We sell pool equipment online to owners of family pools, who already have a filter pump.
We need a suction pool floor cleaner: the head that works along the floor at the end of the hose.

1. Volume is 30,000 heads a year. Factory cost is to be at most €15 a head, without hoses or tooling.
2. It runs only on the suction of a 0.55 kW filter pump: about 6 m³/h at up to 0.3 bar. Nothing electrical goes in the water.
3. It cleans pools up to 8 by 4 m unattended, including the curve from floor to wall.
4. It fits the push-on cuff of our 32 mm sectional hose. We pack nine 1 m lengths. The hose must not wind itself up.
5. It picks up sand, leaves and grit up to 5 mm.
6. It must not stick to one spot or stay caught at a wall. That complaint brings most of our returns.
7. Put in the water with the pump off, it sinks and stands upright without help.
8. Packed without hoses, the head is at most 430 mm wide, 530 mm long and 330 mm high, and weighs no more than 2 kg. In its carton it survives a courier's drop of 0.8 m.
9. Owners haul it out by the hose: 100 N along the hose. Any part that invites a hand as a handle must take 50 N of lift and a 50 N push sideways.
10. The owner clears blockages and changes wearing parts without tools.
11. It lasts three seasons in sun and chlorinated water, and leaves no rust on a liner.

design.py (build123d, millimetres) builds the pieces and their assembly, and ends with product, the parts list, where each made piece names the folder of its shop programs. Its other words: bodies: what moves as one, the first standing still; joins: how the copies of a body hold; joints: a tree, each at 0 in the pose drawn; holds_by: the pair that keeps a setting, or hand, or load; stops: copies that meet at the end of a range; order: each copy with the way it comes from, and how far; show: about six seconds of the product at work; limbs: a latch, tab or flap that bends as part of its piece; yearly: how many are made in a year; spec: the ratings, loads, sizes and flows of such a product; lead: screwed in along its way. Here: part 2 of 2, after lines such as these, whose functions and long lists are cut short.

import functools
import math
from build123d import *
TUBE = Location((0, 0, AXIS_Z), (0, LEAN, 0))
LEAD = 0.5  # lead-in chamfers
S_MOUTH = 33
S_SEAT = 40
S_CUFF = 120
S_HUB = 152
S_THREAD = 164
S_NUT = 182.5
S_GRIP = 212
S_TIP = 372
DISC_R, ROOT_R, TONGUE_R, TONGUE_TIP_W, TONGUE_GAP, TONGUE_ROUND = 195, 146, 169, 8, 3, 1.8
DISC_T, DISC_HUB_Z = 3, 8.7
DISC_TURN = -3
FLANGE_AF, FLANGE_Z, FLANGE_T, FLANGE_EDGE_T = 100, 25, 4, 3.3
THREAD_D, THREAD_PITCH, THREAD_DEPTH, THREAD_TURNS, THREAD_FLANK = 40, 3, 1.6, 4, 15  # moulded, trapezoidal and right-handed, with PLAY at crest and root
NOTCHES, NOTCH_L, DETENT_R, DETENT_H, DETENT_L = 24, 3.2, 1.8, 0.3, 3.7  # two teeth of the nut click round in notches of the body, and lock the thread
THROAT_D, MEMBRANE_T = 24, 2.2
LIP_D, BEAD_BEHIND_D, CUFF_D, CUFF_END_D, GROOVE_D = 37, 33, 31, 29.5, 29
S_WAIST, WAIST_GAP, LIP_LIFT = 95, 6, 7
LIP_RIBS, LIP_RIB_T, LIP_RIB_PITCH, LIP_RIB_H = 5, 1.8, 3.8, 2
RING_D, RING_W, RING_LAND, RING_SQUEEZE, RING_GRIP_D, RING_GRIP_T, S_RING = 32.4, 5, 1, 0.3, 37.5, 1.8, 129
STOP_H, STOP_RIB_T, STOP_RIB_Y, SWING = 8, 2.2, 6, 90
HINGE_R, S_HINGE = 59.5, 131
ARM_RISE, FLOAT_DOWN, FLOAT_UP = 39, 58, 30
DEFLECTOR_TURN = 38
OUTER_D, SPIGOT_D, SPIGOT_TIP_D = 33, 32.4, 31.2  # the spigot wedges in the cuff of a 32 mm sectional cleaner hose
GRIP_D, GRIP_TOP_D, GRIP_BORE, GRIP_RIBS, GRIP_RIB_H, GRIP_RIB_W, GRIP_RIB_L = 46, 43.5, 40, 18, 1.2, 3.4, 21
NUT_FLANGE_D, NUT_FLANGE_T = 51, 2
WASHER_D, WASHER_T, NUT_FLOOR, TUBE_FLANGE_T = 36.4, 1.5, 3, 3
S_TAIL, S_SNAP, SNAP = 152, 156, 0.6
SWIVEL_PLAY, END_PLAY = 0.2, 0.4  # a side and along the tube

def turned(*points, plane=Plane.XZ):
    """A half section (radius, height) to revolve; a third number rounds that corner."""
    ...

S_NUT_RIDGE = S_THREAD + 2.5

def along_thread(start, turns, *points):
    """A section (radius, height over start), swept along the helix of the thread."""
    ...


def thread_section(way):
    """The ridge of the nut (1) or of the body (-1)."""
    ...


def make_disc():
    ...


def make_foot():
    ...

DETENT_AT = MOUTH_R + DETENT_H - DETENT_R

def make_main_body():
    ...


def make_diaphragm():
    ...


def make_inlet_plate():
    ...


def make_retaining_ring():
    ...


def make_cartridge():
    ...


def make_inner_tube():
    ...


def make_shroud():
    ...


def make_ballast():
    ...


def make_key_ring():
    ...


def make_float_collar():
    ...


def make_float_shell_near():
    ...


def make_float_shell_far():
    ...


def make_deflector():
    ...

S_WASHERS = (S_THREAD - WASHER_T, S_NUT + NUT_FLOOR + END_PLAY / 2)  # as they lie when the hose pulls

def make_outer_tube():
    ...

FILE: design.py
def make_nut():
    bore, floor, grip = OUTER_D / 2 + SWIVEL_PLAY, S_NUT + NUT_FLOOR, GRIP_D / 2
    root, flange = THREAD_D / 2 - THREAD_DEPTH, NUT_FLANGE_D / 2
    with BuildPart() as rib:
        for s, less in ((S_NUT, 0), (S_NUT + GRIP_RIB_L, LEAD)):
            with BuildSketch(Plane.XY.offset(s)), Locations((grip - less, 0)):
                RectangleRounded(2 * GRIP_RIB_H, GRIP_RIB_W - less, 1)
        loft()
    with BuildPart() as nut:
        revolve(turned((bore, S_THREAD), (root - 0.3, S_THREAD), (root, S_THREAD + LEAD), (root, S_NUT),
                       (flange, S_NUT), (flange, S_NUT + NUT_FLANGE_T, 1.2), (grip, S_NUT + NUT_FLANGE_T),  # it clamps the key ring, and is the thrust face of the deflector
                       (grip - 0.3, S_NUT + GRIP_RIB_L + 1),
                       (GRIP_TOP_D / 2, S_GRIP, 0.8), (GRIP_BORE / 2 + SWIVEL_PLAY + 0.05, S_GRIP), (GRIP_BORE / 2 - 0.1, floor), (bore + 0.27, floor)), Axis.Z)
        with PolarLocations(0, GRIP_RIBS):
            add(rib.part)
        with Locations(*[(0, 0, k * THREAD_PITCH) for k in range(THREAD_TURNS)]):
            add(along_thread(S_NUT_RIDGE, 1, *thread_section(1)))
        with BuildSketch(Plane.XY.offset(S_NUT)):
            with PolarLocations(DETENT_AT, 2, start_angle=90):
                Circle(DETENT_R)
            Circle(root - 1, mode=Mode.SUBTRACT)
        extrude(amount=-DETENT_L)
    return nut.part


def make_slip_washer():
    with BuildPart() as washer:
        with BuildSketch():
            Circle(WASHER_D / 2)
            Circle(OUTER_D / 2 + 0.2, mode=Mode.SUBTRACT)
        extrude(amount=WASHER_T)
    return washer.part


def make_swivel_retainer():
    bore, top = OUTER_D / 2 + 0.05, S_WASHERS[0]
    with BuildPart() as retainer:
        revolve(turned((bore + 0.1, S_TAIL), (WASHER_D / 2, S_TAIL), (WASHER_D / 2 - 0.2, top), (bore + 0.3, top), (bore + 0.1, top - 1),
                       (bore, S_SNAP + 2), (bore - SNAP, S_SNAP + 0.5), (bore - SNAP, S_SNAP - 1), (bore, S_SNAP - 1)), Axis.Z)
    return retainer.part


HINGE = (TUBE * Pos(-HINGE_R, 0, S_HINGE)).position
PINCH = TUBE * Rot(0, 0, 90)
ARM = Location(HINGE) * Rot(0, ARM_RISE, 0) * Rot(0, 0, 180)

if __name__ == "__main__":
    washer = make_slip_washer()
    assembly = Compound(children=[
        Rot(0, 0, DISC_TURN) * make_disc(),  # Finned disc-1
        Pos(0, 0, 0) * make_foot(),  # Foot-1
        TUBE * make_main_body(),  # Main body-1
        PINCH * make_diaphragm(),  # Diaphragm-1
        TUBE * Pos(0, 0, S_MOUTH) * make_inlet_plate(),  # Inlet plate-1
        TUBE * Pos(0, 0, S_RING) * make_retaining_ring(),  # Retaining ring-1
        TUBE * make_cartridge(),  # Cartridge-1
        TUBE * Pos(0, 0, S_CUFF) * make_inner_tube(),  # Inner tube-1
        TUBE * make_shroud(),  # Shroud-1
        TUBE * make_ballast(),  # Ballast-1
        TUBE * make_key_ring(),  # Key ring-1
        TUBE * make_float_collar(),  # Float collar-1
        ARM * make_float_shell_near(),  # Float shell near-1
        ARM * make_float_shell_far(),  # Float shell far-1
        TUBE * Rot(0, 0, DEFLECTOR_TURN) * make_deflector(),  # Deflector-1
        TUBE * make_outer_tube(),  # Outer tube-1
        TUBE * make_nut(),  # Nut-1
        *[TUBE * Pos(0, 0, s) * washer for s in S_WASHERS],  # Slip washer
        TUBE * make_swivel_retainer(),  # Swivel retainer-1
    ])

BLUE, SILVER = "#1593cf plastic", "#b9bbbf plastic"
UP_TUBE = tuple(Plane(TUBE).z_dir)
DOWN_TUBE = tuple(-Plane(TUBE).z_dir)


def on_tube(s):
    return tuple((TUBE * Pos(0, 0, s)).position)


def moulded(name, material, finish, **more):
    return {name: {"folder": name.lower().replace(" ", "_"), "material": material, "finish": finish, **more}}


def lip(name, side):
    """A lip of the diaphragm, from shut to open."""
    root, half = S_SEAT + 4, LIP_RIBS * LIP_RIB_PITCH / 2 - 0.5
    swing = lambda travel: round(math.degrees(math.atan(travel / (S_WAIST - root))), 1)
    across = sorted((side * 0.5, side * LIP_D / 2))
    return {"name": name, "of": "Diaphragm-1", "box": [[-half, across[0], root], [half, across[1], S_WAIST]],
            "at": tuple(Plane(PINCH).from_local_coords((0, side * (THROAT_D / 2 - 1), root))), "axis": tuple(Plane(PINCH).x_dir * -side),
            "range": [-swing(WAIST_GAP / 2 - 0.1), swing(LIP_LIFT)]}


LIPS = [lip("upper lip", 1), lip("lower lip", -1)]
SHUT, OPEN = ({limb["name"]: limb["range"][end] for limb in LIPS} for end in (0, 1))

product = {
    "name": "Suction pool floor cleaner",
    "yearly": 30000,
    "pieces": {
        **moulded("Finned disc", "TPU", BLUE),  # a polyether grade, 80 Shore A
        **moulded("Foot", "TPU", BLUE),
        **moulded("Main body", "ABS", BLUE),
        **moulded("Diaphragm", "TPE", "#ebe8d8 plastic"),  # 35 Shore A
        **moulded("Inlet plate", "PP", "white plastic"),
        **moulded("Retaining ring", "PP", "white plastic"),
        **moulded("Cartridge", "ABS", BLUE),
        **moulded("Inner tube", "PP", "white plastic"),
        **moulded("Shroud", "ASA", SILVER),
        **moulded("Ballast", "zinc", "#aaadb1 paint"),  # epoxy powder; it touches no other metal
        **moulded("Key ring", "PVC", BLUE),
        **moulded("Float collar", "ASA", BLUE),
        **moulded("Float shell near", "ASA", BLUE),
        **moulded("Float shell far", "ASA", BLUE),
        **moulded("Deflector", "PP", SILVER),
        **moulded("Outer tube", "ASA", BLUE),
        **moulded("Nut", "PVC", BLUE),  # unplasticised and UV-stabilised, as pool fittings are
        **moulded("Slip washer", "HDPE", "white plastic"),
        **moulded("Swivel retainer", "PP", BLUE),
    },
    "bodies": {
        "disc": ["Finned disc-1"],
        "head": ["Foot-1", "Main body-1", "Diaphragm-1", "Inlet plate-1", "Retaining ring-1", "Cartridge-1", "Inner tube-1", "Shroud-1", "Ballast-1",
                 "Key ring-1", "Nut-1"],
        "collar": ["Float collar-1"],
        "float": ["Float shell near-1", "Float shell far-1"],
        "deflector": ["Deflector-1"],
        "swivel": ["Outer tube-1", "Swivel retainer-1", "Slip washer-1", "Slip washer-2"],  # the washers slip on either face
    },
    "joins": [
        ["Foot-1", "Main body-1", "snap"],  # the soft rim is stretched over the flange
        ["Inlet plate-1", "Diaphragm-1", "snap"],  # the rubber is buttoned into the eye of the plate
        ["Inner tube-1", "Diaphragm-1", "snap"],  # the cuff is pushed over a bead and barbs
        ["Retaining ring-1", "Diaphragm-1", "snap"],  # the ring is worked into its groove and squeezes the cuff
        ["Diaphragm-1", "Cartridge-1", "press"],  # its soft wiper; the plate only seats, and comes out with the diaphragm
        ["Cartridge-1", "Main body-1", "snap"],  # suction seats it; the latches keep it in when the pump stops
        ["Nut-1", "Main body-1", "snap"],  # it is screwed in on the moulded thread, and only its two locking teeth snap
        ["Float shell near-1", "Float shell far-1", "weld"],  # ultrasonic, on the energy directors; every float is leak tested
        ["Swivel retainer-1", "Outer tube-1", "snap"],  # pressed on for good: tube, nut and washers are one spare
    ],
    "joints": [
        {"name": "turn on disc", "type": "hinge", "on": "disc", "moves": "head", "at": [0, 0, DISC_HUB_Z + DISC_T / 2], "axis": [0, 0, 1]},
        {"name": "float swing", "type": "hinge", "on": "head", "moves": "collar", "at": on_tube(S_HINGE), "axis": UP_TUBE, "range": [-SWING, SWING], "holds_by": "load"},
        {"name": "float hinge", "type": "hinge", "on": "collar", "moves": "float", "at": tuple(HINGE), "axis": [0, 1, 0], "range": [-FLOAT_DOWN, FLOAT_UP], "holds_by": "load"},
        {"name": "deflector", "type": "hinge", "on": "head", "moves": "deflector", "at": on_tube((S_HUB + S_NUT) / 2), "axis": UP_TUBE},
        {"name": "hose swivel", "type": "hinge", "on": "head", "moves": "swivel", "at": on_tube(S_NUT), "axis": UP_TUBE},
    ],
    "stops": [
        *[{"joint": "float swing", "at": at, "between": ["Float collar-1", "Key ring-1"]} for at in (-SWING, SWING)],
        *[{"joint": "float hinge", "at": at, "between": ["Float shell near-1", "Float collar-1"]} for at in (-FLOAT_DOWN, FLOAT_UP)],
    ],
    "limbs": LIPS,
    "order": [
        {"group": "drive", "steps": [
            {"put": ["Diaphragm-1"]},
            {"put": ["Inlet plate-1"], "from": DOWN_TUBE, "travel": 15},
            {"put": ["Inner tube-1"], "from": UP_TUBE, "travel": 25},
            {"put": ["Retaining ring-1"], "from": UP_TUBE, "travel": 225},
            {"put": ["Cartridge-1"], "from": UP_TUBE, "travel": 360}]},
        {"group": "float set", "steps": [
            {"put": ["Float collar-1"]},
            {"put": ["Float shell far-1"], "from": [0, 1, 0], "travel": 60},
            {"put": ["Float shell near-1"], "from": [0, -1, 0], "travel": 60},
            {"put": ["Key ring-1"], "from": DOWN_TUBE, "travel": 85}]},
        {"group": "swivel", "steps": [
            {"put": ["Outer tube-1"]},
            {"put": ["Slip washer-2"], "from": DOWN_TUBE, "travel": 40},
            {"put": ["Nut-1"], "from": DOWN_TUBE, "travel": 65},
            {"put": ["Slip washer-1"], "from": DOWN_TUBE, "travel": 20},
            {"put": ["Swivel retainer-1"], "from": DOWN_TUBE, "travel": 15}]},
        {"put": ["Main body-1"]},
        {"put": ["@drive"], "from": DOWN_TUBE, "travel": 380},
        {"put": ["Foot-1"], "from": [0, 0, -1], "travel": 20},
        {"put": ["Finned disc-1"], "from": [0, 0, -1], "travel": 30},  # worked over the sole one side at a time
        {"put": ["Ballast-1"], "from": UP_TUBE, "travel": 400},
        {"put": ["Shroud-1"], "from": UP_TUBE, "travel": 400},
        {"put": ["@float set"], "from": UP_TUBE, "travel": 260},
        {"put": ["Deflector-1"], "from": UP_TUBE, "travel": 200},
        {"put": ["@swivel"], "path": [tuple(Vector(UP_TUBE) * way) for way in (6 * THREAD_PITCH, 180)], "lead": THREAD_PITCH, "at": on_tube(S_NUT)},
    ],
    "show": [{"move": {**(SHUT if k % 2 else OPEN), "turn on disc": turn, "float swing": swing, "float hinge": lift, "deflector": 45 * (k + 1), "hose swivel": -45 * (k + 1)}, "seconds": 0.75}
             for k, (turn, swing, lift) in enumerate(((15, 0, -45), (35, 45, -15), (55, 85, 20), (35, 30, 0), (0, -30, -20), (-35, -85, 10), (-20, -40, 28), (0, 0, 0)))],
    "spec": {
        "size": [None, 2 * DISC_R, None],
        "grams": 1600,
        # The pump draws 0.3 bar of suction, not pressure; the bore is the waist of the diaphragm at rest
        "flows": [{"of": "water", "bar": 0.3, "in": [0, 0, FLANGE_Z - 3], "out": on_tube(S_TIP - 5), "open": OPEN, "bore": WAIST_GAP}],
        "loads": [{"on": "Outer tube-1", "newtons": 100, "way": UP_TUBE, "at": on_tube(S_TIP - 10)},  # hauled out of the pool by its hose
                  {"joint": "float hinge", "newtons": 50},  # lifted by its float, with the hose full
                  {"on": "Float shell near-1", "newtons": 50, "way": [0, 1, 0], "at": tuple((ARM * Pos(135, 40, 0)).position)}],  # a hand presses the pod sideways
    },
}
